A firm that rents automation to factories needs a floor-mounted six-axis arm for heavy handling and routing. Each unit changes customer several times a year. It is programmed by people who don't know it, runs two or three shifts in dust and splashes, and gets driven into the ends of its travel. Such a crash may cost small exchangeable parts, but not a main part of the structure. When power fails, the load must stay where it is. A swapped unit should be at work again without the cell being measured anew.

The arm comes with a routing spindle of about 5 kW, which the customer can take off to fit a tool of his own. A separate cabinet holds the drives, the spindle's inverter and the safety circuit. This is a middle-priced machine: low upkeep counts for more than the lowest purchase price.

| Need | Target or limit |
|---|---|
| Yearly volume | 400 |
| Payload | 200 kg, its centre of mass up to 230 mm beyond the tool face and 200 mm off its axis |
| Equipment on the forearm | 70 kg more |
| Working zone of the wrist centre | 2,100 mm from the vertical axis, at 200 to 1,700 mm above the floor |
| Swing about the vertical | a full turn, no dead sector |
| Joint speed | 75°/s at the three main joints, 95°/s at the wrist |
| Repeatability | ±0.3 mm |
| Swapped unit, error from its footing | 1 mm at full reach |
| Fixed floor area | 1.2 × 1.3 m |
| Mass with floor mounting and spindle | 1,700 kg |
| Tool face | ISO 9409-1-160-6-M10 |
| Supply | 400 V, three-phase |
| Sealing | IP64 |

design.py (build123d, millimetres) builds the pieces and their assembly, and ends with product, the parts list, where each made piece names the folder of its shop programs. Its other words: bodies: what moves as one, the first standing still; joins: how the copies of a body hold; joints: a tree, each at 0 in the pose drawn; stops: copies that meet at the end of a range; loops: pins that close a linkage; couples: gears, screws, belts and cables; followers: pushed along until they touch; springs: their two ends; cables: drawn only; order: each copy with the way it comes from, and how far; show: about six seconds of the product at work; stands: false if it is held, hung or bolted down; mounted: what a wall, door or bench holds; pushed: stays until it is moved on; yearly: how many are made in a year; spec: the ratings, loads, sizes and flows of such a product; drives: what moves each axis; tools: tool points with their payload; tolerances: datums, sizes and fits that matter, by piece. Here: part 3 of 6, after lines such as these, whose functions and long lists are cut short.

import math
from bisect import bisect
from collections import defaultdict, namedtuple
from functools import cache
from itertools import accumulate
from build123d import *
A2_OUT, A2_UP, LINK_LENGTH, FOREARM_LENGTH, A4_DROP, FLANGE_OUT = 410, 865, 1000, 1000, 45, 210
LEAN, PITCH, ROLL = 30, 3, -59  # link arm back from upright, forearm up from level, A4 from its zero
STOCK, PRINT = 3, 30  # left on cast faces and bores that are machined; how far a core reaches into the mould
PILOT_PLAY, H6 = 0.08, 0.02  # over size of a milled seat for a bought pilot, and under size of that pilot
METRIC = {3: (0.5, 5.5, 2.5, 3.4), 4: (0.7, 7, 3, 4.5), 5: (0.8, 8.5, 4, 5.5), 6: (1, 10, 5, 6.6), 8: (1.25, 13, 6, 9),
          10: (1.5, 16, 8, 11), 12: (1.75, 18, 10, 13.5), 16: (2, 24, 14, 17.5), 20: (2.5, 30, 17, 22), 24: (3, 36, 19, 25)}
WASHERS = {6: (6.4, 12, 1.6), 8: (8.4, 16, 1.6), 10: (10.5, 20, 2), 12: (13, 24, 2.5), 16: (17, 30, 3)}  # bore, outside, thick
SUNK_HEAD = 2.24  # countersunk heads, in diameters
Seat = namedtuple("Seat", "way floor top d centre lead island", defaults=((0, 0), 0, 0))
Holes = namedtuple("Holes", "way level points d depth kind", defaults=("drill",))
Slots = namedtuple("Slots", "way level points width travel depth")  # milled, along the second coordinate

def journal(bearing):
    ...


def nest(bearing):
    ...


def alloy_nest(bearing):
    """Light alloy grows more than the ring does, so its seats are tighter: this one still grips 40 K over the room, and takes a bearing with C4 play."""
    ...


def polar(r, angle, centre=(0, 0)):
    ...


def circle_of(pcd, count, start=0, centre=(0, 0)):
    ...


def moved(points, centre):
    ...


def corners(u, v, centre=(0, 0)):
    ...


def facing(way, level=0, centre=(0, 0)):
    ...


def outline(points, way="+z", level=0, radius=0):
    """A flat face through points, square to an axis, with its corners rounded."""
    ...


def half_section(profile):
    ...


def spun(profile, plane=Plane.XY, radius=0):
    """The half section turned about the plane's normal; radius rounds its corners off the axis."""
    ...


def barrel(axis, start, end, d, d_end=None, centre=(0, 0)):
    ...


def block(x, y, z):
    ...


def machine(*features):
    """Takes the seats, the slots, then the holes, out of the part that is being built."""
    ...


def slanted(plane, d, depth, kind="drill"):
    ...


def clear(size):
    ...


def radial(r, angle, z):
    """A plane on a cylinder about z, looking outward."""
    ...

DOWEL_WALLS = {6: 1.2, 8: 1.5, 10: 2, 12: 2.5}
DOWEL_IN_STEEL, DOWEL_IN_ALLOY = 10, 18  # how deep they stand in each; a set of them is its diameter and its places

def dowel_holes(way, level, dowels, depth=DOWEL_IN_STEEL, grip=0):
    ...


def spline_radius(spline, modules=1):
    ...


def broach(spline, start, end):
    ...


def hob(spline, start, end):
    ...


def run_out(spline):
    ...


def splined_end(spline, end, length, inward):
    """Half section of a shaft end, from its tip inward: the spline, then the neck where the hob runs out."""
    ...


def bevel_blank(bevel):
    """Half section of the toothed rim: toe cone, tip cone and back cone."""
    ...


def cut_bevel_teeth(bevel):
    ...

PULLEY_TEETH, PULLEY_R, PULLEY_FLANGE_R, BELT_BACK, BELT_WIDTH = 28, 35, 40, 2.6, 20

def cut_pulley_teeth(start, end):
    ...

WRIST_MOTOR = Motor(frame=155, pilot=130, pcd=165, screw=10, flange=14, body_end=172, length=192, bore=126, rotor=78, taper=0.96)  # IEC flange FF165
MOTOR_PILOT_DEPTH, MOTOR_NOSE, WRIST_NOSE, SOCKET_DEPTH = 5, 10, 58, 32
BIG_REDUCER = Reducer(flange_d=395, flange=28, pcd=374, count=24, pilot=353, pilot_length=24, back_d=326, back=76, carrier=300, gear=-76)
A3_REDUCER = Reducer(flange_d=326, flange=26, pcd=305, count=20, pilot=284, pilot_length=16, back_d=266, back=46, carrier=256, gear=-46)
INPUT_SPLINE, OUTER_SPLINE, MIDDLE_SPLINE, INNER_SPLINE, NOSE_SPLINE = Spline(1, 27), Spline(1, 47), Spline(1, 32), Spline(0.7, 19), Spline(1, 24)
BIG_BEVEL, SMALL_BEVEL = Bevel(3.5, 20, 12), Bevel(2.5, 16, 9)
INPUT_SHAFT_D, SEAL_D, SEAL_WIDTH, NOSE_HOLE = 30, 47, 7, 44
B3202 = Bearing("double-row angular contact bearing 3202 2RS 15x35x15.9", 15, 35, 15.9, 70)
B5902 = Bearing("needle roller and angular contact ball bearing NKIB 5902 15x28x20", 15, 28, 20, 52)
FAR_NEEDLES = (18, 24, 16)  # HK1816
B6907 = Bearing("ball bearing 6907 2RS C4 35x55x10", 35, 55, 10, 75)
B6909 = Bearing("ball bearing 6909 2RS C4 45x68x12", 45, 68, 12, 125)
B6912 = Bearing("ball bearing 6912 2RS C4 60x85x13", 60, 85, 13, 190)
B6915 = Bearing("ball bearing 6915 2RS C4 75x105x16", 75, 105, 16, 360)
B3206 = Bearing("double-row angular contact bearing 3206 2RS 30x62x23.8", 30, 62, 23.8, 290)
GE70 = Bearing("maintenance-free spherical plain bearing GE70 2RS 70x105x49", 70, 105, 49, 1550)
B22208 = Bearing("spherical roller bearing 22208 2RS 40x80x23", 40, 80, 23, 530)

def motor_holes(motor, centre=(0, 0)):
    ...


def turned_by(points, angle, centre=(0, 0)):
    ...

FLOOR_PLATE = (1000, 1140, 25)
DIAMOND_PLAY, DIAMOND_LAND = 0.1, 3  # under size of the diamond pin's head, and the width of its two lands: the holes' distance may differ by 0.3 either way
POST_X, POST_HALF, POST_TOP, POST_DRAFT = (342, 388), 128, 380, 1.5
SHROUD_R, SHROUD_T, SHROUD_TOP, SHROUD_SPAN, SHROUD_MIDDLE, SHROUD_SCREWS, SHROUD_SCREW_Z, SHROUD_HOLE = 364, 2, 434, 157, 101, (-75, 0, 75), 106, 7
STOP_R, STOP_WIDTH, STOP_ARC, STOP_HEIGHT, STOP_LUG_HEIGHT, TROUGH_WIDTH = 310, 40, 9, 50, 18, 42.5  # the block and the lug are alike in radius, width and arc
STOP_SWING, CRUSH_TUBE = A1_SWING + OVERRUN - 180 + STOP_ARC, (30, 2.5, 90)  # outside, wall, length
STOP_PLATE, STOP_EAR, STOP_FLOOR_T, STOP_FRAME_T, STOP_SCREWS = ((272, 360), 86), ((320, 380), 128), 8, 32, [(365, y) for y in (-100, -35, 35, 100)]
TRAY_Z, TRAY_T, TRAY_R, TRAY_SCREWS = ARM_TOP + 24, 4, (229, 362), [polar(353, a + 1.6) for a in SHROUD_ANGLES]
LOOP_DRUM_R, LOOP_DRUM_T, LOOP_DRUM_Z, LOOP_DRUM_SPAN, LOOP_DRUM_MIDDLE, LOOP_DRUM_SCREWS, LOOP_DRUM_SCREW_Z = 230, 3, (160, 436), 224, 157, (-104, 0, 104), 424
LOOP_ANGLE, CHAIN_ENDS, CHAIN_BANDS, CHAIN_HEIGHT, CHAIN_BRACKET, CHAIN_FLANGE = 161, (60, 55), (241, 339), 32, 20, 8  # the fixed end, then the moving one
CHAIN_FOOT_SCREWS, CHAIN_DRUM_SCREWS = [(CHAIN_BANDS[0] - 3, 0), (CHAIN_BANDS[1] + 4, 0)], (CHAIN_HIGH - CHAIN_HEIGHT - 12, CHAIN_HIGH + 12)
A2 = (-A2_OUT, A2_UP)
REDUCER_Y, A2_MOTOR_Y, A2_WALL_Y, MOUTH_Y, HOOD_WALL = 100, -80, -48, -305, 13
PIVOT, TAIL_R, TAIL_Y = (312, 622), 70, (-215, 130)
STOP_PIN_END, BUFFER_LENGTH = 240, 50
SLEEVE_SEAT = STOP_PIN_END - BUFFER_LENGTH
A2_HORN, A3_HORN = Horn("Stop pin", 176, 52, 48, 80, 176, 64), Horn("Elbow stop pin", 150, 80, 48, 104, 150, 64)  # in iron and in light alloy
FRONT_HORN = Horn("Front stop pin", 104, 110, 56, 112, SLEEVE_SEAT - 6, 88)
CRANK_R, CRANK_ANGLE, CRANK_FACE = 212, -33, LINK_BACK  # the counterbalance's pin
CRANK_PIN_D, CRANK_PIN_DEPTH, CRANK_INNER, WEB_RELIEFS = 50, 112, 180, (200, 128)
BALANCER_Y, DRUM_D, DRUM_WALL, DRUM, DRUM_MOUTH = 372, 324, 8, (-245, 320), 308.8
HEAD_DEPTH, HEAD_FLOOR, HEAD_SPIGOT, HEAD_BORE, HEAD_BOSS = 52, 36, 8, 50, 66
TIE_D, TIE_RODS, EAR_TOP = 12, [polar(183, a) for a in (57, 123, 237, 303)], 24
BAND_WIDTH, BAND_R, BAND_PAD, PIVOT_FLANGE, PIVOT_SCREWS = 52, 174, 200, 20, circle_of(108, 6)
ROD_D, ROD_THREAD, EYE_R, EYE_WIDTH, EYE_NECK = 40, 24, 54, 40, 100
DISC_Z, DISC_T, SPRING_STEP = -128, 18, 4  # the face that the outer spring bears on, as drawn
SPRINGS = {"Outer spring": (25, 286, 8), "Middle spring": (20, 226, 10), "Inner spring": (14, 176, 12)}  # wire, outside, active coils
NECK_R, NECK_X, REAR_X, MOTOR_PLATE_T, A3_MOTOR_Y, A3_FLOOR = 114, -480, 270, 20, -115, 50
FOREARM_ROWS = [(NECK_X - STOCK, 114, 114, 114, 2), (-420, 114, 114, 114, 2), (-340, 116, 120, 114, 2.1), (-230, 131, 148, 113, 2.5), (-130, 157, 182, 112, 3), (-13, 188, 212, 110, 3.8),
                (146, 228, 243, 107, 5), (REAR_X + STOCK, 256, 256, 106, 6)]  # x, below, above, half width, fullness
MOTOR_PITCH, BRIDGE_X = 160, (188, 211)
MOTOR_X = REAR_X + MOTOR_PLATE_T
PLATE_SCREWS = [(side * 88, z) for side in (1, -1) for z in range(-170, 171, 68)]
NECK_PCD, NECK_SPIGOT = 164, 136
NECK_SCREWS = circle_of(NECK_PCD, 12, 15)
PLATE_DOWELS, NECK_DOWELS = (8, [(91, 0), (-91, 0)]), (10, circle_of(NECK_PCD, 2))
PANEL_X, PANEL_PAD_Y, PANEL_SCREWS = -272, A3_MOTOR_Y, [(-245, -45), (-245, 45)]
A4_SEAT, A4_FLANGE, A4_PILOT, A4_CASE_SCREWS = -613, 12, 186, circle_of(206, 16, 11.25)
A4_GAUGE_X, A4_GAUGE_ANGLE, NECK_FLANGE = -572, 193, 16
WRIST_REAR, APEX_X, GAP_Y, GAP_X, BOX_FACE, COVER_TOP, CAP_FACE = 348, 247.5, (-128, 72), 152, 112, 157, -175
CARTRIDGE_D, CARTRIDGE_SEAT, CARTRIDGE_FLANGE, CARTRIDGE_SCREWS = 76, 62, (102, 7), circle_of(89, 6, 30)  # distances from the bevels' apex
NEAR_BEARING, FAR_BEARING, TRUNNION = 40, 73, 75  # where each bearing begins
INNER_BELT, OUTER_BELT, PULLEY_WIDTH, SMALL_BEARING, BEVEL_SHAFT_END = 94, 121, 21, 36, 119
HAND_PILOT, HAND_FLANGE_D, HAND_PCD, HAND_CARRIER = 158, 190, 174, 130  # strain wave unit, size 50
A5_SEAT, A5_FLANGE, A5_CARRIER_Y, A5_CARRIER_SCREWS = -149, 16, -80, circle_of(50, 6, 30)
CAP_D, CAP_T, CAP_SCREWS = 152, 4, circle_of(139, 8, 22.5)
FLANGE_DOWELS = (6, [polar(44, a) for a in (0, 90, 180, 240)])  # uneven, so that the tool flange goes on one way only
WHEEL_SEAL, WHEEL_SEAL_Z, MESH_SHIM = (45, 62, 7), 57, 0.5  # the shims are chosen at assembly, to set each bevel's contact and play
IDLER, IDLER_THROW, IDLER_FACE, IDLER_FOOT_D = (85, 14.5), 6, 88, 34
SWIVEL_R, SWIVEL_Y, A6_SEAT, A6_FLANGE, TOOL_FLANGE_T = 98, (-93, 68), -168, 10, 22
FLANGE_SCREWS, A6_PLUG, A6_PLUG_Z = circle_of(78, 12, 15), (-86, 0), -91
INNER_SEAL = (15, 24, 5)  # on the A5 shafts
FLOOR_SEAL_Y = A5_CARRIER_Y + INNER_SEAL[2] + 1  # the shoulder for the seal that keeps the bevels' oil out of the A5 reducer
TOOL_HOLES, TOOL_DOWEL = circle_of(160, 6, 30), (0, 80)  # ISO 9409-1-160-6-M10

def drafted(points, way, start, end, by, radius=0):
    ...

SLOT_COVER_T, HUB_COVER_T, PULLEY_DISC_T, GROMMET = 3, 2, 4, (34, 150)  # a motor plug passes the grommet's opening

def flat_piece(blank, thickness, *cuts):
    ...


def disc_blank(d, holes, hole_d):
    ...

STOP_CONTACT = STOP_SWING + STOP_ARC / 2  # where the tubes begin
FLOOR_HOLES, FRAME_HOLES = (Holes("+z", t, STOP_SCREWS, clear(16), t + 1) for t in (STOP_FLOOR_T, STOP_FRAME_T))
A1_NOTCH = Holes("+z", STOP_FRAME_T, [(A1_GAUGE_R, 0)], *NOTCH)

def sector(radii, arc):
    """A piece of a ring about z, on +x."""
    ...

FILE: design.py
def trough():
    """It follows the block's arc, and ends square to each tube."""
    near, far, length = STOP_R - TROUGH_WIDTH / 2, STOP_R + TROUGH_WIDTH / 2, CRUSH_TUBE[2]
    ends = [turned_by([(far, 0), (far, side * length), (math.sqrt(near ** 2 - length ** 2), side * length)], side * STOP_CONTACT) for side in (1, -1)]
    arcs = [Edge.make_three_point_arc(ends[0][k], (r, 0), ends[1][k]) for k, r in ((0, far), (2, near))]
    face = Face(Wire([*arcs, *(Edge.make_line(a, b) for end in ends for a, b in zip(end, end[1:]))]))
    return face.fillet_2d(3, [face.vertices().sort_by_distance(p)[0] for end in ends for p in end[1:]])


@cache
def stop_blank(framed):
    (near, far), half = STOP_EAR
    with BuildSketch() as blank:
        add(sector(*STOP_PLATE))
        with Locations(((near + far) / 2, 0)):
            Rectangle(far - near, 2 * half)
        fillet(blank.vertices(), 6)
        if framed:
            add(trough(), mode=Mode.SUBTRACT)
    return blank.sketch


@cache
def make_stop_floor():
    return flat_piece(stop_blank(False), STOP_FLOOR_T, FLOOR_HOLES)


@cache
def make_stop_frame():
    return flat_piece(stop_blank(True), STOP_FRAME_T, FRAME_HOLES, A1_NOTCH)


@cache
def trailing_stop_blank():
    with BuildSketch() as blank:
        add(sector((STOP_R - STOP_WIDTH / 2, STOP_R + STOP_WIDTH / 2), STOP_ARC))
        fillet(blank.vertices(), 2)
    return blank.sketch


@cache
def make_trailing_stop():
    return flat_piece(trailing_stop_blank(), STOP_HEIGHT)


@cache
def make_crush_tube():
    d, wall, length = CRUSH_TUBE
    with BuildPart() as tube:
        with BuildSketch():
            Circle(d / 2)
            Circle(d / 2 - wall, mode=Mode.SUBTRACT)
        extrude(amount=length)
    return tube.part


TRAY_CUTS = [Holes("+z", TRAY_T, TRAY_SCREWS, clear(5), TRAY_T + 2, "sink"), Holes("+z", TRAY_T, turned_by(CHAIN_FOOT_SCREWS, CHAIN_ENDS[0]), 6, TRAY_T + 3, "tap through")]


@cache
def tray_blank():
    with BuildSketch() as blank:
        Circle(TRAY_R[1])
        Circle(TRAY_R[0], mode=Mode.SUBTRACT)
        with Locations((POST_X[0] - 4, 0)):
            Rectangle(50, 2 * POST_HALF + 20, align=(Align.MIN, Align.CENTER), mode=Mode.SUBTRACT)
    return blank.sketch


@cache
def make_loop_tray():
    return flat_piece(tray_blank(), TRAY_T, *TRAY_CUTS)


LOOP_DRUM_CUTS = [slanted(radial(LOOP_DRUM_R + LOOP_DRUM_T, CHAIN_ENDS[1] - LOOP_DRUM_MIDDLE, z), 6, LOOP_DRUM_T + 3, "tap through") for z in CHAIN_DRUM_SCREWS]


@cache
def make_loop_drum():
    with BuildPart() as drum:
        wall = half_section([(LOOP_DRUM_R + t, LOOP_DRUM_Z[k]) for t, k in ((0, 0), (LOOP_DRUM_T, 0), (LOOP_DRUM_T, 1), (0, 1))])
        revolve(wall.rotate(Axis.Z, -LOOP_DRUM_SPAN / 2), Axis.Z, LOOP_DRUM_SPAN)
        machine(*LOOP_DRUM_CUTS, *(slanted(radial(LOOP_DRUM_R + 5, a, LOOP_DRUM_SCREW_Z), SHROUD_HOLE, 10) for a in LOOP_DRUM_SCREWS))
    return drum.part


PULLEY_DISC_HOLE = Holes("+z", PULLEY_DISC_T, [(0, 0)], clear(5), 6, "sink")


@cache
def make_pulley_disc():
    return flat_piece(disc_blank(2 * PULLEY_FLANGE_R, [], 0), PULLEY_DISC_T, PULLEY_DISC_HOLE)


def turned_piece(profile, *cuts):
    with BuildPart() as piece:
        revolve(half_section(profile), Axis.Z)
        machine(*cuts)
    return piece.part


# ---- Stop pins of A2 and A3 (z = 0 on the middle plane of the arm)
STOP_GRIP, STOP_COLLAR = 0.02, 3  # over the socket's radius: the shank, and the collar
STOP_PIN_HOLE = Holes("+z", STOP_PIN_END, [(0, 0)], 12, 20, "tap")  # for the puller


def stop_pin_profile(horn):
    foot, r = horn.face - horn.depth, horn.d / 2
    return [(0, foot), (r + STOP_GRIP, foot, 1.5), (r + STOP_GRIP, horn.collar), (r + STOP_COLLAR, horn.collar, 0.5), (r + STOP_COLLAR, SLEEVE_SEAT, 0.5), (r, SLEEVE_SEAT), (r, STOP_PIN_END, 1.5), (0, STOP_PIN_END)]


@cache
def make_front_stop_pin():
    return turned_piece(stop_pin_profile(FRONT_HORN), STOP_PIN_HOLE)


@cache
def make_stop_pin():
    return turned_piece(stop_pin_profile(A2_HORN), STOP_PIN_HOLE)


@cache
def make_elbow_stop_pin():
    return turned_piece(stop_pin_profile(A3_HORN), STOP_PIN_HOLE)


# ---- Input shafts of the main reducers (z = 0 at the reducer's end)
INPUT_LENGTH = REDUCER_Y + BIG_REDUCER.gear - A2_MOTOR_Y - MOTOR_NOSE + 2 * SOCKET_DEPTH - 0.4
A3_INPUT_LENGTH = REDUCER_Y + A3_REDUCER.gear - A3_MOTOR_Y - MOTOR_NOSE + 2 * SOCKET_DEPTH - 0.4
INPUT_SPLINED = 26


def input_profile(length):
    r, neck = INPUT_SHAFT_D / 2, INPUT_SPLINED + run_out(INPUT_SPLINE)
    return [(0, 0), *splined_end(INPUT_SPLINE, 0, INPUT_SPLINED, 1), (r, neck, 1), (r, length - neck, 1), *splined_end(INPUT_SPLINE, length, INPUT_SPLINED, -1)[::-1], (0, length)]


def splined_shaft(profile, splines, *cuts):
    with BuildPart() as shaft:
        revolve(half_section(profile), Axis.Z)
        for spline, start, end in splines:
            hob(spline, start, end)
        machine(*cuts)
    return shaft.part


def input_splines(length):
    return [(INPUT_SPLINE, 0, INPUT_SPLINED), (INPUT_SPLINE, length - INPUT_SPLINED, length)]


@cache
def make_input_shaft():
    return splined_shaft(input_profile(INPUT_LENGTH), input_splines(INPUT_LENGTH))


@cache
def make_a3_input_shaft():
    return splined_shaft(input_profile(A3_INPUT_LENGTH), input_splines(A3_INPUT_LENGTH))


# ---- Counterbalance
def crank_pin_at(lean):
    return polar(CRANK_R, CRANK_ANGLE - lean, A2)


ROD_REACH = math.dist(PIVOT, crank_pin_at(LEAN))
ROD_TILT = math.degrees(math.atan2(crank_pin_at(LEAN)[1] - PIVOT[1], PIVOT[0] - crank_pin_at(LEAN)[0]))
SPRING_PILOTS = [outside - 2 * wire - 2 for wire, outside, _ in SPRINGS.values()]
HEAD_ROOM_D, HEAD_PARTING, DISC_HUB = 298, -HEAD_SPIGOT - STOCK, DISC_Z + 3 * SPRING_STEP
JACK_HOLES = circle_of(116, 3, 90)  # plugged in service; three long M12 screws through them hold the disc, and the rod out, while the unit is hung on or taken off
HEAD_CUTS = [
    Seat("-z", -HEAD_SPIGOT, HEAD_PARTING - 1, DRUM_D + 16),
    Seat("-z", 0, -HEAD_SPIGOT, DRUM_D + 16, island=DRUM_MOUTH - 0.3),
    Seat("+z", HEAD_BOSS, HEAD_BOSS + 5, 100),
    Seat("+z", HEAD_FLOOR - 3 * SPRING_STEP - 1, HEAD_BOSS, HEAD_BORE, lead=1),
    Holes("+z", HEAD_DEPTH, JACK_HOLES, 12, 32, "tap through"),
    Holes("+z", EAR_TOP + STOCK, TIE_RODS, 26, STOCK, "flat"),
    Holes("+z", EAR_TOP, TIE_RODS, 13, EAR_TOP - HEAD_PARTING + 2),
]


@cache
def head_skin():
    r, low = DRUM_D / 2, HEAD_PARTING
    with BuildPart() as head:
        shell = outline([(0, low), (r, low), (r - 1.5, HEAD_DEPTH), (0, HEAD_DEPTH)], "+y")
        revolve(shell.fillet_2d(34, [v for v in shell.vertices() if v.X > 1 and v.Z > 0]), Axis.Z)
        add(barrel("z", HEAD_DEPTH - 1, HEAD_BOSS + STOCK, 92, 84))
        for x, y in TIE_RODS:
            add(drafted(corners(24, 17, (math.hypot(x, y) - 8, 0)), "+z", low, EAR_TOP + STOCK, 1, 14).rotate(Axis.Z, math.degrees(math.atan2(y, x))))
    return head.part


@cache
def head_core():
    r = HEAD_ROOM_D / 2
    steps = [p for k, d in enumerate(SPRING_PILOTS) for p in ((d / 2, HEAD_FLOOR - k * SPRING_STEP), (d / 2 - 1, HEAD_FLOOR - (k + 1) * SPRING_STEP))]
    return spun([(0, HEAD_PARTING - PRINT), (r - 1, HEAD_PARTING - PRINT), (r + 1, HEAD_PARTING), (r - 2, HEAD_FLOOR, 2), *steps, (0, steps[-1][1])])


@cache
def head_casting():
    return head_skin().cut(head_core())


@cache
def make_balancer_head():
    with BuildPart() as head:
        add(head_casting())
        machine(*HEAD_CUTS)
    return head.part


DRUM_BORE = [(DRUM_MOUTH / 2, DRUM[1]), (DRUM_MOUTH / 2, DRUM[1] - 12), (DRUM_D / 2 - DRUM_WALL, DRUM[1] - 12)]
BALANCER_DRUM = [(DRUM_D / 2, DRUM[0]), (DRUM_D / 2, DRUM[1]), *DRUM_BORE, *((r, sum(DRUM) - z) for r, z in DRUM_BORE[::-1])]


@cache
def make_balancer_drum():
    return turned_piece(BALANCER_DRUM)


# The band is bored and slit: it springs over the tube however that runs, is drawn tight, and is welded to the drum and across the slit
PIVOT_PILOT, BAND_BORE, BAND_SLIT, SADDLE_D = (60, 8), DRUM_D + 0.2, 8, 152
BAND_CUTS = [Seat("-y", -BAND_PAD, -BAND_PAD - 5, 160), Seat("-y", -BAND_PAD + PIVOT_PILOT[1] + 1, -BAND_PAD, PIVOT_PILOT[0], lead=0.5), Holes("-y", -BAND_PAD, PIVOT_SCREWS, 16, 24, "tap")]


@cache
def band_casting():
    r, half = DRUM_D / 2 - STOCK - 1, BAND_WIDTH / 2
    with BuildPart() as band:
        add(spun([(0, -half), (BAND_R - 1, -half, 2), (BAND_R, 0), (BAND_R - 1, half, 2), (0, half)]))
        add(barrel("y", -120, -BAND_PAD - STOCK, SADDLE_D, SADDLE_D - 8))
        add(spun([(0, -90), (r + 2, -90), (r, 0), (r + 2, 90), (0, 90)]), mode=Mode.SUBTRACT)
    return band.part


@cache
def make_balancer_band():
    with BuildPart() as band:
        add(band_casting())
        machine(Seat("+z", -SADDLE_D / 2, SADDLE_D / 2, BAND_BORE), *BAND_CUTS)
        add(block((-BAND_SLIT / 2, BAND_SLIT / 2), (0, BAND_R + 1), (-BAND_WIDTH, BAND_WIDTH)), mode=Mode.SUBTRACT)
    return band.part


SHIM_T, PIVOT_JOURNAL = 1, GE70.bore / 2 - 0.015  # the shim sets the end play; the spherical bearings follow the pin as it bends
PIVOT_NEAR, PIVOT_END = BALANCER_Y - BAND_PAD - TAIL_Y[1], BALANCER_Y - BAND_PAD - TAIL_Y[0] + SHIM_T  # along the pin, from the band's pad
PIVOT_PIN = [(0, -PIVOT_PILOT[1]), (PIVOT_PILOT[0] / 2 - 0.02, -PIVOT_PILOT[1], 1), (PIVOT_PILOT[0] / 2 - 0.02, 0), (70, 0, 1), (70, PIVOT_FLANGE, 1), (40, PIVOT_FLANGE), (40, PIVOT_NEAR, 0.5),
             (PIVOT_JOURNAL, PIVOT_NEAR), (PIVOT_JOURNAL, PIVOT_END, 0.3), (0, PIVOT_END)]
PIVOT_PIN_CUTS = [Holes("+z", PIVOT_END, [(0, 0)], 16, 30, "tap"), Holes("-z", 0, PIVOT_SCREWS, clear(16), PIVOT_FLANGE + 2)]
PIVOT_WASHER = [(clear(16) / 2, 0), (57, 0, 0.5), (57, 10, 3), (clear(16) / 2, 10)]


@cache
def make_pivot_pin():
    return turned_piece(PIVOT_PIN, *PIVOT_PIN_CUTS)


@cache
def make_pivot_washer():
    return turned_piece(PIVOT_WASHER)


EYE_BEARING = BALANCER_Y - CRANK_FACE - B22208.width / 2  # along the crank pin, from the link arm's boss
CRANK_SHANK, CRANK_JOURNAL = CRANK_PIN_D / 2 + 0.035, B22208.bore / 2 - 0.01  # chilled, pressed into the link arm, and held on its collar by a screw from behind
CRANK_PIN = [(0, 2 - CRANK_PIN_DEPTH), (CRANK_SHANK, 2 - CRANK_PIN_DEPTH, 1.5), (CRANK_SHANK, 0), (32, 0, 0.5), (32, 10, 1), (25, 10), (25, EYE_BEARING, 0.5),
             (CRANK_JOURNAL, EYE_BEARING), (CRANK_JOURNAL, EYE_BEARING + B22208.width - 0.5, 1), (0, EYE_BEARING + B22208.width - 0.5)]
CRANK_PIN_HOLE = Holes("+z", EYE_BEARING + B22208.width - 0.5, [(0, 0)], 16, 26, "tap")
CRANK_BACK_HOLE = Holes("-z", 2 - CRANK_PIN_DEPTH, [(0, 0)], 16, 30, "tap")


@cache
def make_crank_pin():
    return turned_piece(CRANK_PIN, CRANK_PIN_HOLE, CRANK_BACK_HOLE)


ROD_FRONT, ROD_BACK, ROD_STUD, ROD_RELIEF = ROD_REACH - EYE_NECK, DISC_Z - DISC_T - 38, 36, 7
ROD = [(0, ROD_BACK), (ROD_THREAD / 2, ROD_BACK, 2), (ROD_THREAD / 2, DISC_HUB), (ROD_D / 2, DISC_HUB, 1), (ROD_D / 2, ROD_FRONT, 2),
       (9.8, ROD_FRONT), (9.8, ROD_FRONT + ROD_RELIEF), (ROD_THREAD / 2, ROD_FRONT + ROD_RELIEF), (ROD_THREAD / 2, ROD_FRONT + ROD_STUD, 2), (0, ROD_FRONT + ROD_STUD)]
GUIDE_RING, GUIDE_SCREWS = (DRUM_D - 2 * DRUM_WALL - 0.8, 250, 8), circle_of(272, 6)  # outside, cut to suit each length of tube, bore, thick: it is the rod's second guide
DISC_HOLES = Holes("-z", DISC_Z - DISC_T, GUIDE_SCREWS, 6, 12, "tap")
SPRING_DISC = [(ROD_THREAD / 2 + 0.5, DISC_Z - DISC_T), (146, DISC_Z - DISC_T, 1), (146, DISC_Z, 1),
               *(p for k, d in enumerate(SPRING_PILOTS) for p in ((d / 2, DISC_Z + k * SPRING_STEP), (d / 2, DISC_Z + (k + 1) * SPRING_STEP, 1))), (ROD_THREAD / 2 + 0.5, DISC_HUB)]


@cache
def make_balancer_rod():
    return turned_piece(ROD)


@cache
def make_spring_disc():
    return turned_piece(SPRING_DISC, DISC_HOLES)


def guide_ring_blank():
    return disc_blank(GUIDE_RING[0], GUIDE_SCREWS, clear(6)) - disc_blank(GUIDE_RING[1], [], 0)


@cache
def make_guide_ring():
    return flat_piece(guide_ring_blank(), GUIDE_RING[2])


def spring_length(name):
    return DRUM[1] + HEAD_FLOOR - DISC_Z - 2 * list(SPRINGS).index(name) * SPRING_STEP


def coil_spring(name):
    wire, outside, _ = SPRINGS[name]
    return turned_piece([(outside / 2 - wire, 0), (outside / 2, 0), (outside / 2, spring_length(name)), (outside / 2 - wire, spring_length(name))])


@cache
def make_outer_spring():
    return coil_spring("Outer spring")


@cache
def make_middle_spring():
    return coil_spring("Middle spring")


@cache
def make_inner_spring():
    return coil_spring("Inner spring")


EYE_CUT = 64
EYE_CUTS = [Seat("+z", -B22208.width / 2, EYE_WIDTH / 2, 2 * nest(B22208), lead=1), Seat("+z", -EYE_WIDTH / 2 - 1, -B22208.width / 2, 72),
            Holes("+x", EYE_NECK, [(0, 0)], ROD_THREAD, ROD_STUD + 5, "tap")]


@cache
def eye_blank():
    with BuildSketch() as blank:
        Circle(EYE_R)
        Rectangle(EYE_NECK + STOCK, 50, align=(Align.MIN, Align.CENTER))
        fillet([v for v in blank.vertices() if 40 < v.X < 50], 30)
        Circle(EYE_CUT / 2, mode=Mode.SUBTRACT)
    return blank.sketch


@cache
def make_rod_eye():
    with BuildPart() as eye:
        extrude(eye_blank(), EYE_WIDTH / 2, both=True)
        split(bisect_by=facing("-x", EYE_NECK))
        machine(*EYE_CUTS)
    return eye.part


# ---- Wrist drive at the forearm's rear (z of the pulleys and tubes is the forearm's x)
A4_BELT, A6_BELT = 215, 244  # where each belt's teeth begin
NOSE_SHOULDER = A6_BELT + PULLEY_WIDTH
MOTOR_CENTRES, PLATE_BORES = [(0, MOTOR_PITCH), (0, 0), (0, -MOTOR_PITCH)], (112, 60, 112)  # A4, A5, A6; each outer motor comes out alone, with its pulley, and the belt is reached through its bore
# The outer motors slide BELT_TAKE_UP each way, to fit and tension the belts. Their screws pass slots into long steel nuts, which slide in pockets, each under the rim of a keeper washer
BELT_TAKE_UP, SLOT_NUT, NUT_POCKET, NUT_PLAY, PLATE_COUNTERBORE = 3, (20, 28, 8), 13, 0.3, 10
KEEPER, KEEPER_INSET, KEEPER_SEAT = (5.5, 18, 2), 15.6, 4.8
SLIDING_SCREWS = [p for at in MOTOR_CENTRES[::2] for p in motor_holes(WRIST_MOTOR, at)]
KEEPER_SCREWS = [(x - math.copysign(KEEPER_INSET, x), y) for x, y in SLIDING_SCREWS]
PLATE_CUTS = [
    *(Seat("+z", MOTOR_PLATE_T - MOTOR_PILOT_DEPTH, MOTOR_PLATE_T, WRIST_MOTOR.pilot + (2 * BELT_TAKE_UP if at[1] else PILOT_PLAY), at, 1) for at in MOTOR_CENTRES),
    Seat("-z", B6909.width, 0, 2 * alloy_nest(B6909), lead=0.5),
    Slots("-z", 0, SLIDING_SCREWS, SLOT_NUT[0] + NUT_PLAY, SLOT_NUT[1] - SLOT_NUT[0] + 2 * BELT_TAKE_UP, NUT_POCKET),
    Holes("-z", 0, KEEPER_SCREWS, KEEPER[1] + 1, KEEPER_SEAT, "flat"),
    Holes("-z", KEEPER_SEAT, KEEPER_SCREWS, 5, 9.5, "tap"),
    Slots("+z", MOTOR_PLATE_T, SLIDING_SCREWS, clear(10), 2 * BELT_TAKE_UP, MOTOR_PLATE_T - NUT_POCKET + 1),
    Holes("+z", MOTOR_PLATE_T, motor_holes(WRIST_MOTOR), 10, MOTOR_PLATE_T + 4, "tap through"),
    dowel_holes("-z", 0, PLATE_DOWELS),
    Holes("+z", MOTOR_PLATE_T, PLATE_SCREWS, WASHERS[8][1] + 1, PLATE_COUNTERBORE, "flat"),
    Holes("+z", MOTOR_PLATE_T, PLATE_SCREWS, clear(8), MOTOR_PLATE_T + 2),
]


@cache
def motor_plate_blank():
    _, _, high, wide, _ = FOREARM_ROWS[-1]
    quarter = [(wide - 1, 0), (wide - 3, 140), (wide - 7, 186), (wide - 16, 222), (70, 245), (45, high - 3), (0, high - 1)]
    with BuildSketch() as blank:
        with BuildLine():
            for u, v in corners(1, 1):
                for k in (0, 2, 4):
                    ThreePointArc(*((u * x, v * y) for x, y in quarter[k:k + 3]))
        make_face()
        for at, bore in zip(MOTOR_CENTRES, PLATE_BORES):
            with Locations(at):
                Circle(bore / 2, mode=Mode.SUBTRACT)
    return blank.sketch


@cache
def make_motor_plate():
    return flat_piece(motor_plate_blank(), MOTOR_PLATE_T, *PLATE_CUTS)


SLOT_NUT_HOLE = Holes("+z", SLOT_NUT[2], [(0, 0)], 10, SLOT_NUT[2] + 4, "tap through")


@cache
def slot_nut_blank():
    with BuildSketch() as blank:
        SlotOverall(SLOT_NUT[1], SLOT_NUT[0], rotation=90)
    return blank.sketch


@cache
def make_motor_nut():
    return flat_piece(slot_nut_blank(), SLOT_NUT[2], SLOT_NUT_HOLE)


def pulley(profile, teeth_from, spline):
    with BuildPart() as wheel:
        revolve(half_section(profile), Axis.Z)
        cut_pulley_teeth(teeth_from, teeth_from + PULLEY_WIDTH)
        broach(spline, min(p[1] for p in profile), max(p[1] for p in profile))
    return wheel.part


def hub_bore(spline):
    return round(spline_radius(spline, -0.75) - 0.15, 1)


def pulley_rim(teeth_from, flange_side):
    """Half section of the toothed rim and its one flange, in rising z."""
    end = teeth_from + PULLEY_WIDTH
    if flange_side < 0:
        return [(PULLEY_FLANGE_R, teeth_from - 2), (PULLEY_FLANGE_R, teeth_from), (PULLEY_R, teeth_from), (PULLEY_R, end, 0.5)]
    return [(PULLEY_R, teeth_from, 0.5), (PULLEY_R, end), (PULLEY_FLANGE_R, end), (PULLEY_FLANGE_R, end + 2)]


FLANGE_RING, FLANGE_RING_T = 56, 2  # the second flange of a pulley is a ring, pressed on a step


def ring_step(z, side):
    """Half section of that step, which begins at z, in rising z."""
    return [(FLANGE_RING / 2 + 0.05, z), (FLANGE_RING / 2 + 0.05, z + side * FLANGE_RING_T, 0.3)][::side]


def clip_groove(r, z, side):
    """Half section of a DIN 471 groove that begins at z, in rising z."""
    groove, thick = CIRCLIPS[round(2 * r)]
    ends = sorted((z, z + side * (thick + 0.1)))
    return [(r, ends[0]), (groove / 2, ends[0]), (groove / 2, ends[1]), (r, ends[1])]


CIRCLIPS = {15: (14.3, 1), 34: (32.3, 1.5), 35: (33, 1.5), 45: (42.5, 1.75), 60: (57, 2)}  # groove diameter, thickness
A4_HUB_END, A6_HUB_END, MOTOR_PULLEY_LENGTH = 164, 197, NOSE_SHOULDER - A4_BELT
MOTOR_PULLEY = [(hub_bore(NOSE_SPLINE), 0, 0.5), (PULLEY_R, 0, 1), (PULLEY_R, PULLEY_WIDTH, 1), (21, PULLEY_WIDTH), (21, MOTOR_PULLEY_LENGTH, 0.5), (hub_bore(NOSE_SPLINE), MOTOR_PULLEY_LENGTH, 0.5)]
A4_PULLEY = [(hub_bore(OUTER_SPLINE), A4_HUB_END, 0.5), (journal(B6912), A4_HUB_END, 1), *clip_groove(journal(B6912), BRIDGE_X[1] - B6912.width, -1), (journal(B6912), BRIDGE_X[1]), (33, BRIDGE_X[1]), (33, A4_BELT - 2),
             *pulley_rim(A4_BELT, -1), *ring_step(A4_BELT + PULLEY_WIDTH, 1), (hub_bore(OUTER_SPLINE), A4_BELT + PULLEY_WIDTH + FLANGE_RING_T, 0.5)]
A6_PULLEY = [(hub_bore(MIDDLE_SPLINE), A6_HUB_END, 0.5), (19.5, A6_HUB_END, 0.5), (19.5, A6_BELT - FLANGE_RING_T), *ring_step(A6_BELT, -1), *pulley_rim(A6_BELT, 1), (25, A6_BELT + PULLEY_WIDTH + 2), (25, REAR_X), (journal(B6909), REAR_X),
             (journal(B6909), REAR_X + B6909.width, 1), (hub_bore(MIDDLE_SPLINE), REAR_X + B6909.width, 0.5)]


@cache
def make_motor_pulley():
    return pulley(MOTOR_PULLEY, 0, NOSE_SPLINE)


@cache
def make_a4_pulley():
    return pulley(A4_PULLEY, A4_BELT, OUTER_SPLINE)


@cache
def make_a6_pulley():
    return pulley(A6_PULLEY, A6_BELT, MIDDLE_SPLINE)


# ---- The three nested shafts
APEX = APEX_X - FOREARM_LENGTH  # the bevels' apex, on the forearm's x
TUBE_SPLINED, A4_INPUT_X, BEVEL_WHEEL_END, SHAFT_TIP = 20, -560, 84, 16
OUTER_TUBE_D, MIDDLE_TUBE_D, TUBE_BORES, CENTRE_SHAFT_D = 50, 35, (40, 22.25), 17
END_FLOAT = 3  # both tubes float in their splines; the centre shaft is located in the bevel wheel, and slides in its motor
BIG_TOE, SMALL_TOE = bevel_blank(BIG_BEVEL)[0][1], bevel_blank(SMALL_BEVEL)[0][1]
OUTER_ENDS = (A4_INPUT_X + END_FLOAT / 2 - TUBE_SPLINED - run_out(OUTER_SPLINE), A4_HUB_END - END_FLOAT / 2 + TUBE_SPLINED + run_out(OUTER_SPLINE))
MIDDLE_ENDS = (APEX + BEVEL_WHEEL_END + END_FLOAT / 2 - TUBE_SPLINED - run_out(MIDDLE_SPLINE), A6_HUB_END - END_FLOAT / 2 + TUBE_SPLINED + run_out(MIDDLE_SPLINE))
CENTRE_END = MOTOR_X - WRIST_NOSE + TUBE_SPLINED + 1 - END_FLOAT
PINION_SEAL, CARTRIDGE_SEAL, END_COVER = (20, 35, 6), (35, 47, 7), (24, 7)
GUIDE_BEARING, GUIDE_X = (16, 22, 16), -255  # a needle bearing halves the centre shaft's span, so that it does not whirl
PINION_END = SMALL_BEARING - MESH_SHIM


def tube_outside(spline, ends, d):
    inset = TUBE_SPLINED + run_out(spline)
    return [*splined_end(spline, ends[0], TUBE_SPLINED, 1), (d / 2, ends[0] + inset), (d / 2, ends[1] - inset), *splined_end(spline, ends[1], TUBE_SPLINED, -1)[::-1]]


def tube_splines(spline, ends):
    return [(spline, ends[0], ends[0] + TUBE_SPLINED), (spline, ends[1] - TUBE_SPLINED, ends[1])]

def pinion_journal(bearing, apex, d):
    """The seat of the shim and the bearing behind a small bevel, and the shoulder behind it."""
    end = apex + SMALL_BEARING + bearing.width
    return [(journal(bearing), apex + PINION_END, 0.3), (journal(bearing), end), (d / 2, end, 0.2)]


def plain_tube(spline, ends, d, bore):
    return [(bore / 2, ends[0]), *tube_outside(spline, ends, d), (bore / 2, ends[1])]


OUTER_TUBE, MIDDLE_TUBE = plain_tube(OUTER_SPLINE, OUTER_ENDS, OUTER_TUBE_D, TUBE_BORES[0]), plain_tube(MIDDLE_SPLINE, MIDDLE_ENDS, MIDDLE_TUBE_D, TUBE_BORES[1])
BEVEL_SPLINED, GUIDE_JOURNAL = PINION_END - SHAFT_TIP - run_out(INNER_SPLINE), GUIDE_BEARING[0] / 2
CENTRE_SHAFT = [(0, APEX + SHAFT_TIP), *splined_end(INNER_SPLINE, APEX + SHAFT_TIP, BEVEL_SPLINED, 1), *pinion_journal(B3202, APEX, CENTRE_SHAFT_D),
                (CENTRE_SHAFT_D / 2, GUIDE_X - 10), (GUIDE_JOURNAL, GUIDE_X - 10),
                (GUIDE_JOURNAL, CENTRE_END - TUBE_SPLINED - run_out(INNER_SPLINE), 1.5), *splined_end(INNER_SPLINE, CENTRE_END, TUBE_SPLINED, -1)[::-1], (0, CENTRE_END)]
CENTRE_SPLINES = [(INNER_SPLINE, APEX + SHAFT_TIP, APEX + SHAFT_TIP + BEVEL_SPLINED), (INNER_SPLINE, CENTRE_END - TUBE_SPLINED, CENTRE_END)]
CENTRE_HOLE = Holes("-z", APEX + SHAFT_TIP, [(0, 0)], 5, 12, "tap")


@cache
def make_outer_tube():
    return splined_shaft(OUTER_TUBE, tube_splines(OUTER_SPLINE, OUTER_ENDS))


@cache
def make_middle_tube():
    return splined_shaft(MIDDLE_TUBE, tube_splines(MIDDLE_SPLINE, MIDDLE_ENDS))


@cache
def make_centre_shaft():
    return splined_shaft(CENTRE_SHAFT, CENTRE_SPLINES, CENTRE_HOLE)


# ---- A4 housing (z = 0 on the forearm's neck, toward the wrist)
A4_LENGTH = NECK_X - A4_SEAT
A4_SEAM = [(NECK_R, 10, 0.3), (NECK_R - 0.8, 10), (NECK_R - 0.8, 11.5), (NECK_R, 11.5, 0.3)]
A4_HOUSING = [(55, -8, 1), (NECK_SPIGOT / 2 - 0.08, -8, 1), (NECK_SPIGOT / 2 - 0.08, 0), (NECK_R, 0, 1), *A4_SEAM, (NECK_R, A4_LENGTH, 1), (A4_PILOT / 2, A4_LENGTH, 1), (A4_PILOT / 2, NECK_FLANGE), (55, NECK_FLANGE, 1)]
A4_GAUGE_PLANE = radial(NECK_R, -A4_GAUGE_ANGLE, NECK_X - A4_GAUGE_X)
HOSE_SADDLE_PLANE = Plane((NECK_R, 0, 85), x_dir=(0, 0, 1), z_dir=(1, 0, 0))
A4_HOUSING_CUTS = [Holes("+z", A4_LENGTH, A4_CASE_SCREWS, 8, 20, "tap"), Holes("-z", 0, NECK_SCREWS, clear(10), NECK_FLANGE + 1), dowel_holes("-z", 0, NECK_DOWELS),
                   slanted(A4_GAUGE_PLANE, 12, 25, "tap through"), slanted(HOSE_SADDLE_PLANE, 12, 13, "tap")]


@cache
def make_a4_housing():
    return turned_piece(A4_HOUSING, *A4_HOUSING_CUTS)


# ---- Bevel gears, their cartridge and the wrist's pulleys (z from the apex)
# Each small bevel is located by the bearing behind it: at 950 N m on A5 that takes 700 N of its 10 kN, and the far needles take the belt's 600 N of their 11 kN
FAR_NEEDLES_END = BEVEL_SHAFT_END - 0.5 - INNER_SEAL[2]
NEEDLE_NEST, NEEDLE_TRACK = FAR_NEEDLES[1] / 2 - 0.01, FAR_NEEDLES[0] / 2
BIG_BACK = [*bevel_blank(BIG_BEVEL), (bevel_blank(BIG_BEVEL)[-1][0], NEAR_BEARING - 1)]
JOURNAL_END = FAR_BEARING + B6907.width + 4
BEVEL_SPLINE = (MIDDLE_SPLINE, JOURNAL_END + run_out(MIDDLE_SPLINE), BEVEL_SHAFT_END)
BEVEL_END = splined_end(MIDDLE_SPLINE, BEVEL_SHAFT_END, BEVEL_SHAFT_END - BEVEL_SPLINE[1], -1)[::-1]
BEVEL_SHAFT = [(nest(B5902), BIG_TOE, 0.3), *BIG_BACK, (20.5, NEAR_BEARING - 1), (20.5, NEAR_BEARING), (journal(B6907), NEAR_BEARING), *clip_groove(journal(B6907), FAR_BEARING + B6907.width, 1),
               (journal(B6907), JOURNAL_END, 1), *BEVEL_END[:3], *clip_groove(spline_radius(MIDDLE_SPLINE), INNER_BELT + PULLEY_WIDTH, 1), BEVEL_END[3], (NEEDLE_NEST, BEVEL_SHAFT_END, 0.3),
               (NEEDLE_NEST, FAR_NEEDLES_END - FAR_NEEDLES[2]), (11, FAR_NEEDLES_END - FAR_NEEDLES[2]), (11, SMALL_BEARING + B5902.width), (nest(B5902), SMALL_BEARING + B5902.width)]
BEVEL_WHEEL = [(nest(B3202), BIG_TOE, 0.3), *BIG_BACK, (25.5, NEAR_BEARING - 1), (25.5, NEAR_BEARING), (journal(B6909), NEAR_BEARING), *clip_groove(journal(B6909), NEAR_BEARING + B6909.width, 1),
               (journal(B6909), BEVEL_WHEEL_END, 1), (hub_bore(MIDDLE_SPLINE), BEVEL_WHEEL_END, 0.5), (hub_bore(MIDDLE_SPLINE), SMALL_BEARING + B3202.width), (nest(B3202), SMALL_BEARING + B3202.width)]
PINION_HUB_R = 10
BEVEL_PINION = [(hub_bore(INNER_SPLINE), SMALL_TOE), *bevel_blank(SMALL_BEVEL), (bevel_blank(SMALL_BEVEL)[-1][0], 24), (PINION_HUB_R, 24), (PINION_HUB_R, PINION_END, 1), (hub_bore(INNER_SPLINE), PINION_END, 0.3)]


@cache
def make_bevel_shaft():
    with BuildPart() as gear:
        revolve(half_section(BEVEL_SHAFT), Axis.Z)
        cut_bevel_teeth(BIG_BEVEL)
        hob(*BEVEL_SPLINE)
    return gear.part


def broached_bevel(profile, bevel, spline):
    with BuildPart() as gear:
        revolve(half_section(profile), Axis.Z)
        cut_bevel_teeth(bevel)
        broach(spline, 0, max(p[1] for p in profile))
    return gear.part


@cache
def make_bevel_wheel():
    return broached_bevel(BEVEL_WHEEL, BIG_BEVEL, MIDDLE_SPLINE)


@cache
def make_bevel_pinion():
    return broached_bevel(BEVEL_PINION, SMALL_BEVEL, INNER_SPLINE)


CARTRIDGE_TOP, CARTRIDGE_END = CARTRIDGE_SEAT + CARTRIDGE_FLANGE[1], TRUNNION + B6915.width
CARTRIDGE = [(nest(B6907), NEAR_BEARING, 0.5), (CARTRIDGE_D / 2 - 0.02, NEAR_BEARING, 1), (CARTRIDGE_D / 2 - 0.02, CARTRIDGE_SEAT + MESH_SHIM), (CARTRIDGE_FLANGE[0] / 2, CARTRIDGE_SEAT + MESH_SHIM, 0.5), (CARTRIDGE_FLANGE[0] / 2, CARTRIDGE_TOP, 0.5),
             (39.5, CARTRIDGE_TOP), (39.5, TRUNNION), (journal(B6915), TRUNNION), (journal(B6915), CARTRIDGE_END, 1), (nest(B6907), CARTRIDGE_END, 0.5), (nest(B6907), FAR_BEARING), (CARTRIDGE_SEAL[1] / 2, FAR_BEARING, 0.5),
             (CARTRIDGE_SEAL[1] / 2, NEAR_BEARING + B6907.width), (nest(B6907), NEAR_BEARING + B6907.width)]
CARTRIDGE_HOLES = Holes("+z", CARTRIDGE_TOP, CARTRIDGE_SCREWS, clear(5), CARTRIDGE_FLANGE[1] + 1)


@cache
def make_bearing_cartridge():
    return turned_piece(CARTRIDGE, CARTRIDGE_HOLES)


INNER_PULLEY = [(hub_bore(MIDDLE_SPLINE), JOURNAL_END, 0.5), (21, JOURNAL_END, 0.5), (21, INNER_BELT - 2), *pulley_rim(INNER_BELT, -1), *ring_step(INNER_BELT + PULLEY_WIDTH, 1),
                (23, INNER_BELT + PULLEY_WIDTH + FLANGE_RING_T), (23, INNER_BELT + PULLEY_WIDTH), (hub_bore(MIDDLE_SPLINE), INNER_BELT + PULLEY_WIDTH, 0.5)]
OUTER_PULLEY = [(hub_bore(INNER_SPLINE), BEVEL_SHAFT_END, 0.3), (9, BEVEL_SHAFT_END), (9, BEVEL_SHAFT_END + 0.6), (PULLEY_FLANGE_R, BEVEL_SHAFT_END + 0.6), *pulley_rim(OUTER_BELT, -1)[1:], (hub_bore(INNER_SPLINE), OUTER_BELT + PULLEY_WIDTH, 0.3)]


@cache
def make_inner_pulley():
    return pulley(INNER_PULLEY, INNER_BELT, MIDDLE_SPLINE)


@cache
def make_outer_pulley():
    return pulley(OUTER_PULLEY, OUTER_BELT, INNER_SPLINE)


SHAFT_TOP, CROSS_END = OUTER_BELT + PULLEY_WIDTH - 0.5, -135
PULLEY_SPLINE = (INNER_SPLINE, BEVEL_SHAFT_END + run_out(INNER_SPLINE), SHAFT_TOP)
PULLEY_END = [(NEEDLE_TRACK, FAR_NEEDLES_END, 0.5), (INNER_SEAL[0] / 2, FAR_NEEDLES_END), (INNER_SEAL[0] / 2, BEVEL_SHAFT_END, 0.3), *splined_end(INNER_SPLINE, SHAFT_TOP, SHAFT_TOP - PULLEY_SPLINE[1], -1)[::-1], (0, SHAFT_TOP)]
SIDE_SHAFT = [(0, SHAFT_TIP), *splined_end(INNER_SPLINE, SHAFT_TIP, BEVEL_SPLINED, 1), *pinion_journal(B5902, 0, 2 * NEEDLE_TRACK), *PULLEY_END]
SIDE_SPLINES = [(INNER_SPLINE, SHAFT_TIP, SHAFT_TIP + BEVEL_SPLINED), PULLEY_SPLINE]
SHAFT_TOP_HOLE, SHAFT_TIP_HOLE = Holes("+z", SHAFT_TOP, [(0, 0)], 5, 13, "tap"), Holes("-z", SHAFT_TIP, [(0, 0)], 5, 12, "tap")
SEAL_TRACK, SEAL_TRACK_Y = INNER_SEAL[0] / 2 - 0.025, (FLOOR_SEAL_Y - 10, FLOOR_SEAL_Y + 8)  # the floor's seal runs here; it is under size, so that the bearing slides over it
CROSS_SHAFT = [(0, CROSS_END), *splined_end(INNER_SPLINE, CROSS_END, TUBE_SPLINED, 1), (spline_radius(INNER_SPLINE), CROSS_END + TUBE_SPLINED + run_out(INNER_SPLINE), 1),
               (spline_radius(INNER_SPLINE), SEAL_TRACK_Y[0] - 2), *((SEAL_TRACK, y) for y in SEAL_TRACK_Y), (spline_radius(INNER_SPLINE), SEAL_TRACK_Y[1] + 2), (spline_radius(INNER_SPLINE), SMALL_BEARING - 7),
               (journal(B5902), SMALL_BEARING - 5), *clip_groove(journal(B5902), SMALL_BEARING, -1), *pinion_journal(B5902, 0, 2 * NEEDLE_TRACK)[1:], *PULLEY_END]
CROSS_SPLINES = [(INNER_SPLINE, CROSS_END, CROSS_END + TUBE_SPLINED), PULLEY_SPLINE]


@cache
def make_side_shaft():
    return splined_shaft(SIDE_SHAFT, SIDE_SPLINES, SHAFT_TOP_HOLE, SHAFT_TIP_HOLE)


@cache
def make_cross_shaft():
    return splined_shaft(CROSS_SHAFT, CROSS_SPLINES, SHAFT_TOP_HOLE)


# ---- Eccentric posts of the belts' rollers (z = 0 on their seat)
IDLER_LEVELS = {name: belt + (PULLEY_WIDTH - B3206.width) / 2 - IDLER_FACE for name, belt in (("Short idler post", INNER_BELT), ("Long idler post", OUTER_BELT))}
IDLER_SEAT, IDLER_HEAD = B3206.width + 0.6, 9
# The long post passes the A6 belt with a stem that is concentric with its screw, and so keeps 5 from the teeth however it is turned
IDLER_STEM_D, IDLER_COLLARS = 24, {"Short idler post": IDLER_FOOT_D, "Long idler post": 38}
IDLER_STEM = Seat("-z", INNER_BELT + PULLEY_WIDTH + 2 - IDLER_FACE, 0, 60, (-IDLER_THROW, 0), island=IDLER_STEM_D)


def idler_profile(name):
    r, foot = IDLER_COLLARS[name] / 2, IDLER_LEVELS[name]
    return [(0, 0), (r, 0, 0.5), (r, foot, 0.5), (journal(B3206), foot), (journal(B3206), foot + IDLER_SEAT, 0.5), (0, foot + IDLER_SEAT)]


def idler_holes(name):
    """For the screw and its head, and for the pin of the spanner that turns it."""
    top, screw = IDLER_LEVELS[name] + IDLER_SEAT, [(-IDLER_THROW, 0)]
    return Holes("+z", top, screw, 14, IDLER_HEAD, "flat"), Holes("+z", top, screw, clear(8), top + 1), Holes("+z", top, [(8, 0)], 5, 6)


@cache
def make_short_idler_post():
    return turned_piece(idler_profile("Short idler post"), *idler_holes("Short idler post"))


@cache
def make_long_idler_post():
    return turned_piece(idler_profile("Long idler post"), IDLER_STEM, *idler_holes("Long idler post"))


# ---- A5 cap, tool flange and what the spindle hangs on
# The cap closes the reducer's grease room, and its screws clamp a ring that covers the case's screws
CAP_RING_T, CAP_RING_BORE = A5_SEAT - A5_FLANGE - CAP_FACE - CAP_T, 124
A5_CAP_HOLES = Holes("+z", CAP_T, CAP_SCREWS, clear(4), CAP_T + 1, "sink")
FLANGE_RECESS, FLANGE_BORE, FLANGE_PILOT, FLANGE_LAND = 12, 30, (44.16, 8), (93, 2)  # the pilot enters the bore of the reducer's output
TOOL_FLANGE = [(FLANGE_BORE / 2, -TOOL_FLANGE_T - FLANGE_PILOT[1], 0.5), (FLANGE_PILOT[0] / 2, -TOOL_FLANGE_T - FLANGE_PILOT[1], 0.5), (FLANGE_PILOT[0] / 2, -TOOL_FLANGE_T), (100, -TOOL_FLANGE_T, 1),
               (100, -FLANGE_LAND[1], 0.5), (FLANGE_LAND[0], -FLANGE_LAND[1]), (FLANGE_LAND[0], 0, 0.5), (50, 0, 1), (50, -FLANGE_RECESS), (FLANGE_BORE / 2, -FLANGE_RECESS, 0.5)]
TOOL_FLANGE_CUTS = [Holes("+z", -FLANGE_RECESS, FLANGE_SCREWS, clear(8), 12), Holes("+z", 0, TOOL_HOLES, 10, 15, "tap"), Holes("+z", 0, [TOOL_DOWEL[::-1]], 10, 12, "ream"),
                    dowel_holes("+z", -FLANGE_RECESS, FLANGE_DOWELS, DOWEL_IN_STEEL + 1), Seat("+z", -FLANGE_LAND[1], 0, 136, island=122)]


def cap_ring_blank():
    return disc_blank(HAND_FLANGE_D, CAP_SCREWS, clear(4)) - disc_blank(CAP_RING_BORE, [], 0)


@cache
def make_a5_cover_ring():
    return flat_piece(cap_ring_blank(), CAP_RING_T)


@cache
def make_a5_cap():
    return flat_piece(disc_blank(CAP_D, [], 0), CAP_T, A5_CAP_HOLES)


@cache
def make_tool_flange():
    return turned_piece(TOOL_FLANGE, *TOOL_FLANGE_CUTS)


ADAPTER, ADAPTER_DROP, ADAPTER_SPIGOT, ADAPTER_PILOT = (180, 240, 17), 15, 3, 99.85  # across, high, thick; z = 0 on the flange, y down
ADAPTER_SCREWS, SPINDLE_SCREWS = [p for p in TOOL_HOLES if abs(p[0]) > 1], corners(42, 85, (0, 25))
ADAPTER_CUTS = [Holes("-z", 0, ADAPTER_SCREWS, clear(10), ADAPTER[2] + 2), Holes("-z", 0, SPINDLE_SCREWS, 15, 9, "flat"), Holes("-z", 0, SPINDLE_SCREWS, clear(8), ADAPTER[2] + 2),
                Holes("-z", 0, [TOOL_DOWEL[::-1]], 10, 11, "ream")]


@cache
def adapter_blank():
    with BuildSketch() as blank:
        with Locations((0, ADAPTER_DROP)):
            RectangleRounded(*ADAPTER[:2], 30)
    return blank.sketch


@cache
def make_spindle_adapter():
    with BuildPart() as adapter:
        extrude(adapter_blank(), ADAPTER[2])
        add(barrel("z", 0, -ADAPTER_SPIGOT, ADAPTER_PILOT))
        machine(*ADAPTER_CUTS)
    return adapter.part


RING_R, RING_T, RING_GAP, RING_EAR, RING_EAR_T, MAST_SEAT = (100.05, 118), 20, 3, 126, 23, 122
RING_SCREW = (RING_EAR, RING_T / 2)
RING_CUTS = [Holes("+y", RING_EAR_T, [RING_SCREW], clear(8), RING_EAR_T), Holes("-y", -RING_EAR_T, [RING_SCREW], 8, RING_EAR_T, "tap through")]
MAST_D, MAST_WALL, MAST_LENGTH = 20, 3, 330


@cache
def ring_blank():
    with BuildSketch() as blank:
        Circle(RING_R[1])
        Rectangle(2 * RING_EAR + 20, 2 * RING_EAR_T)
        Rectangle(44, MAST_SEAT, align=(Align.CENTER, Align.MIN))
        Circle(RING_R[0], mode=Mode.SUBTRACT)
        Rectangle(2 * RING_EAR, 2 * RING_GAP, align=(Align.MIN, Align.CENTER), mode=Mode.SUBTRACT)
    return blank.sketch


@cache
def make_mast_clamp():
    return flat_piece(ring_blank(), RING_T, *RING_CUTS)


@cache
def make_hose_mast():
    with BuildPart() as mast:
        with BuildSketch():
            Circle(MAST_D / 2)
            Circle(MAST_D / 2 - MAST_WALL, mode=Mode.SUBTRACT)
        extrude(amount=MAST_LENGTH)
    return mast.part


# ---- Air panel (on the forearm's axes): a foot on the forearm's side, and a wing that stands off it
PANEL_T, PANEL_BEND, PANEL_FOOT_X, PANEL_WING_Y, PANEL_Z = 4, 4, -222, -262, (-150, 180)
VALVES, VALVE_SCREW, COUPLING_AT = [(-200, 30), (-200, -105)], 32, (-200, 150)
PANEL_HOLES = [(y, z + side * VALVE_SCREW) for y, z in VALVES for side in (1, -1)]
COUPLING_SCREWS, PANEL_PORT, PANEL_PORT_D = moved([(25, 0), (-25, 0)], COUPLING_AT), (-200, 138), 24


@cache
def make_air_panel():
    with BuildPart() as panel:
        with BuildSketch(Plane.XY.offset(PANEL_Z[0])) as angle:
            Polygon((PANEL_FOOT_X, PANEL_PAD_Y), (PANEL_X, PANEL_PAD_Y), (PANEL_X, PANEL_WING_Y), (PANEL_X + PANEL_T, PANEL_WING_Y),
                    (PANEL_X + PANEL_T, PANEL_PAD_Y - PANEL_T), (PANEL_FOOT_X, PANEL_PAD_Y - PANEL_T), align=None)
            for corner, radius in (((PANEL_X, PANEL_PAD_Y), PANEL_BEND + PANEL_T), ((PANEL_X + PANEL_T, PANEL_PAD_Y - PANEL_T), PANEL_BEND)):
                fillet(angle.vertices().sort_by_distance(corner)[0], radius)
        extrude(amount=PANEL_Z[1] - PANEL_Z[0])
        machine(Holes("-y", PANEL_PAD_Y - PANEL_T, PANEL_SCREWS, clear(8), 4, "flat"), Holes("-x", PANEL_X, PANEL_HOLES + COUPLING_SCREWS, clear(6), 4, "flat"),
                Holes("-x", PANEL_X, [PANEL_PORT], PANEL_PORT_D, 4, "flat"))
    return panel.part


# ---- Standard parts
def hexagon(across, start, end):
    return Solid.extrude(outline(circle_of(across / math.cos(math.pi / 6), 6), level=start), (0, 0, end - start))


def keyed_screw(head, d, length, key, top):
    with BuildPart() as screw:
        revolve(half_section([(0, -length), (d / 2, -length, 0.1 * min(d, 6)), *head, (0, top)]), Axis.Z)
        add(hexagon(key, top, top - 0.5 * d), mode=Mode.SUBTRACT)
    return screw.part


@cache
def cap_screw(d, length):
    _, head, key, _ = METRIC[d]
    return keyed_screw([(d / 2, 0), (head / 2, 0), (head / 2, d, 0.1 * d)], d, length, key, d)


@cache
def sunk_screw(d, length):
    head = SUNK_HEAD * d / 2
    return keyed_screw([(d / 2, d / 2 - head), (head, 0)], d, length, 0.6 * d, 0)


@cache
def button_screw(d, length):
    return keyed_screw([(d / 2, 0), (0.95 * d, 0), (0.95 * d, 0.08 * d), (0.7 * d, 0.37 * d), (0.38 * d, 0.55 * d)], d, length, 0.6 * d, 0.55 * d)


@cache
def hex_bolt(d, length):
    return hexagon(1.5 * d, 0, 0.625 * d).fuse(barrel("z", 0, -length, d))


@cache
def nut(d, across, high):
    return hexagon(across, 0, high).cut(barrel("z", -1, high + 1, d))


@cache
def washer(bore, outside, thick):
    return spun([(bore / 2, 0), (outside / 2, 0), (outside / 2, thick), (bore / 2, thick)])


@cache
def diamond_pin(d, length):
    """Relieved above the plate, so that it locates across the line of the two pins only."""
    shank, head, neck = (d + 0.04) / 2, (d - DIAMOND_PLAY) / 2, FLOOR_PLATE[2] - 3  # the shank is r6
    land = math.sqrt(head ** 2 - (DIAMOND_LAND / 2) ** 2), DIAMOND_LAND / 2
    with BuildPart() as pin:
        revolve(half_section([(0, 0), (shank, 0, d / 10), (shank, neck), (head, neck), (head, length, d / 10), (0, length)]), Axis.Z)
        for side in (1, -1):
            relief = [land, (0, 0.4 * d), (-land[0], land[1]), (-d, land[1]), (-d, d), (d, d), (d, land[1])]
            extrude(outline([(x, side * y) for x, y in relief], level=neck), length, dir=(0, 0, 1), mode=Mode.SUBTRACT)
    return pin.part


@cache
def dowel(d, length):
    return spun([(0, 0), (d / 2, 0, d / 10), (d / 2, length, d / 10), (0, length)])


@cache
def spring_pin(d, length):
    """As fitted: the slot has closed to a tenth of the diameter."""
    bore = d / 2 - DOWEL_WALLS[d]
    with BuildPart() as pin:
        revolve(half_section([(bore, 0), (d / 2, 0, d / 10), (d / 2, length, d / 10), (bore, length)]), Axis.Z)
        add(block((0, d), (-d / 20, d / 20), (0, length)), mode=Mode.SUBTRACT)
    return pin.part


@cache
def circlip(d):
    groove, thick = CIRCLIPS[d]
    return washer(groove, groove + (7 if d > 30 else 4.4), thick).cut(block((0, d), (-1.5, 1.5), (-1, 3)))


@cache
def inner_ring(bearing):
    """With its row of balls or rollers."""
    r, across, w = bearing.bore / 2, (bearing.outside - bearing.bore) / 2, bearing.width
    return spun([(r, 0, 0.3), (r + 0.28 * across, 0), (r + 0.28 * across, 0.25 * w), (r + 0.8 * across, 0.25 * w, 0.06 * across), (r + 0.8 * across, 0.75 * w, 0.06 * across),
                 (r + 0.28 * across, 0.75 * w), (r + 0.28 * across, w), (r, w, 0.3)])


@cache
def outer_ring(bearing):
    r, across, w, play = bearing.bore / 2, (bearing.outside - bearing.bore) / 2, bearing.width, 0.04
    return spun([(r + 0.7 * across, 0), (r + across, 0, 0.3), (r + across, w, 0.3), (r + 0.7 * across, w), (r + 0.7 * across, 0.75 * w + play), (r + 0.8 * across + play, 0.75 * w + play),
                 (r + 0.8 * across + play, 0.25 * w - play), (r + 0.7 * across, 0.25 * w - play)])
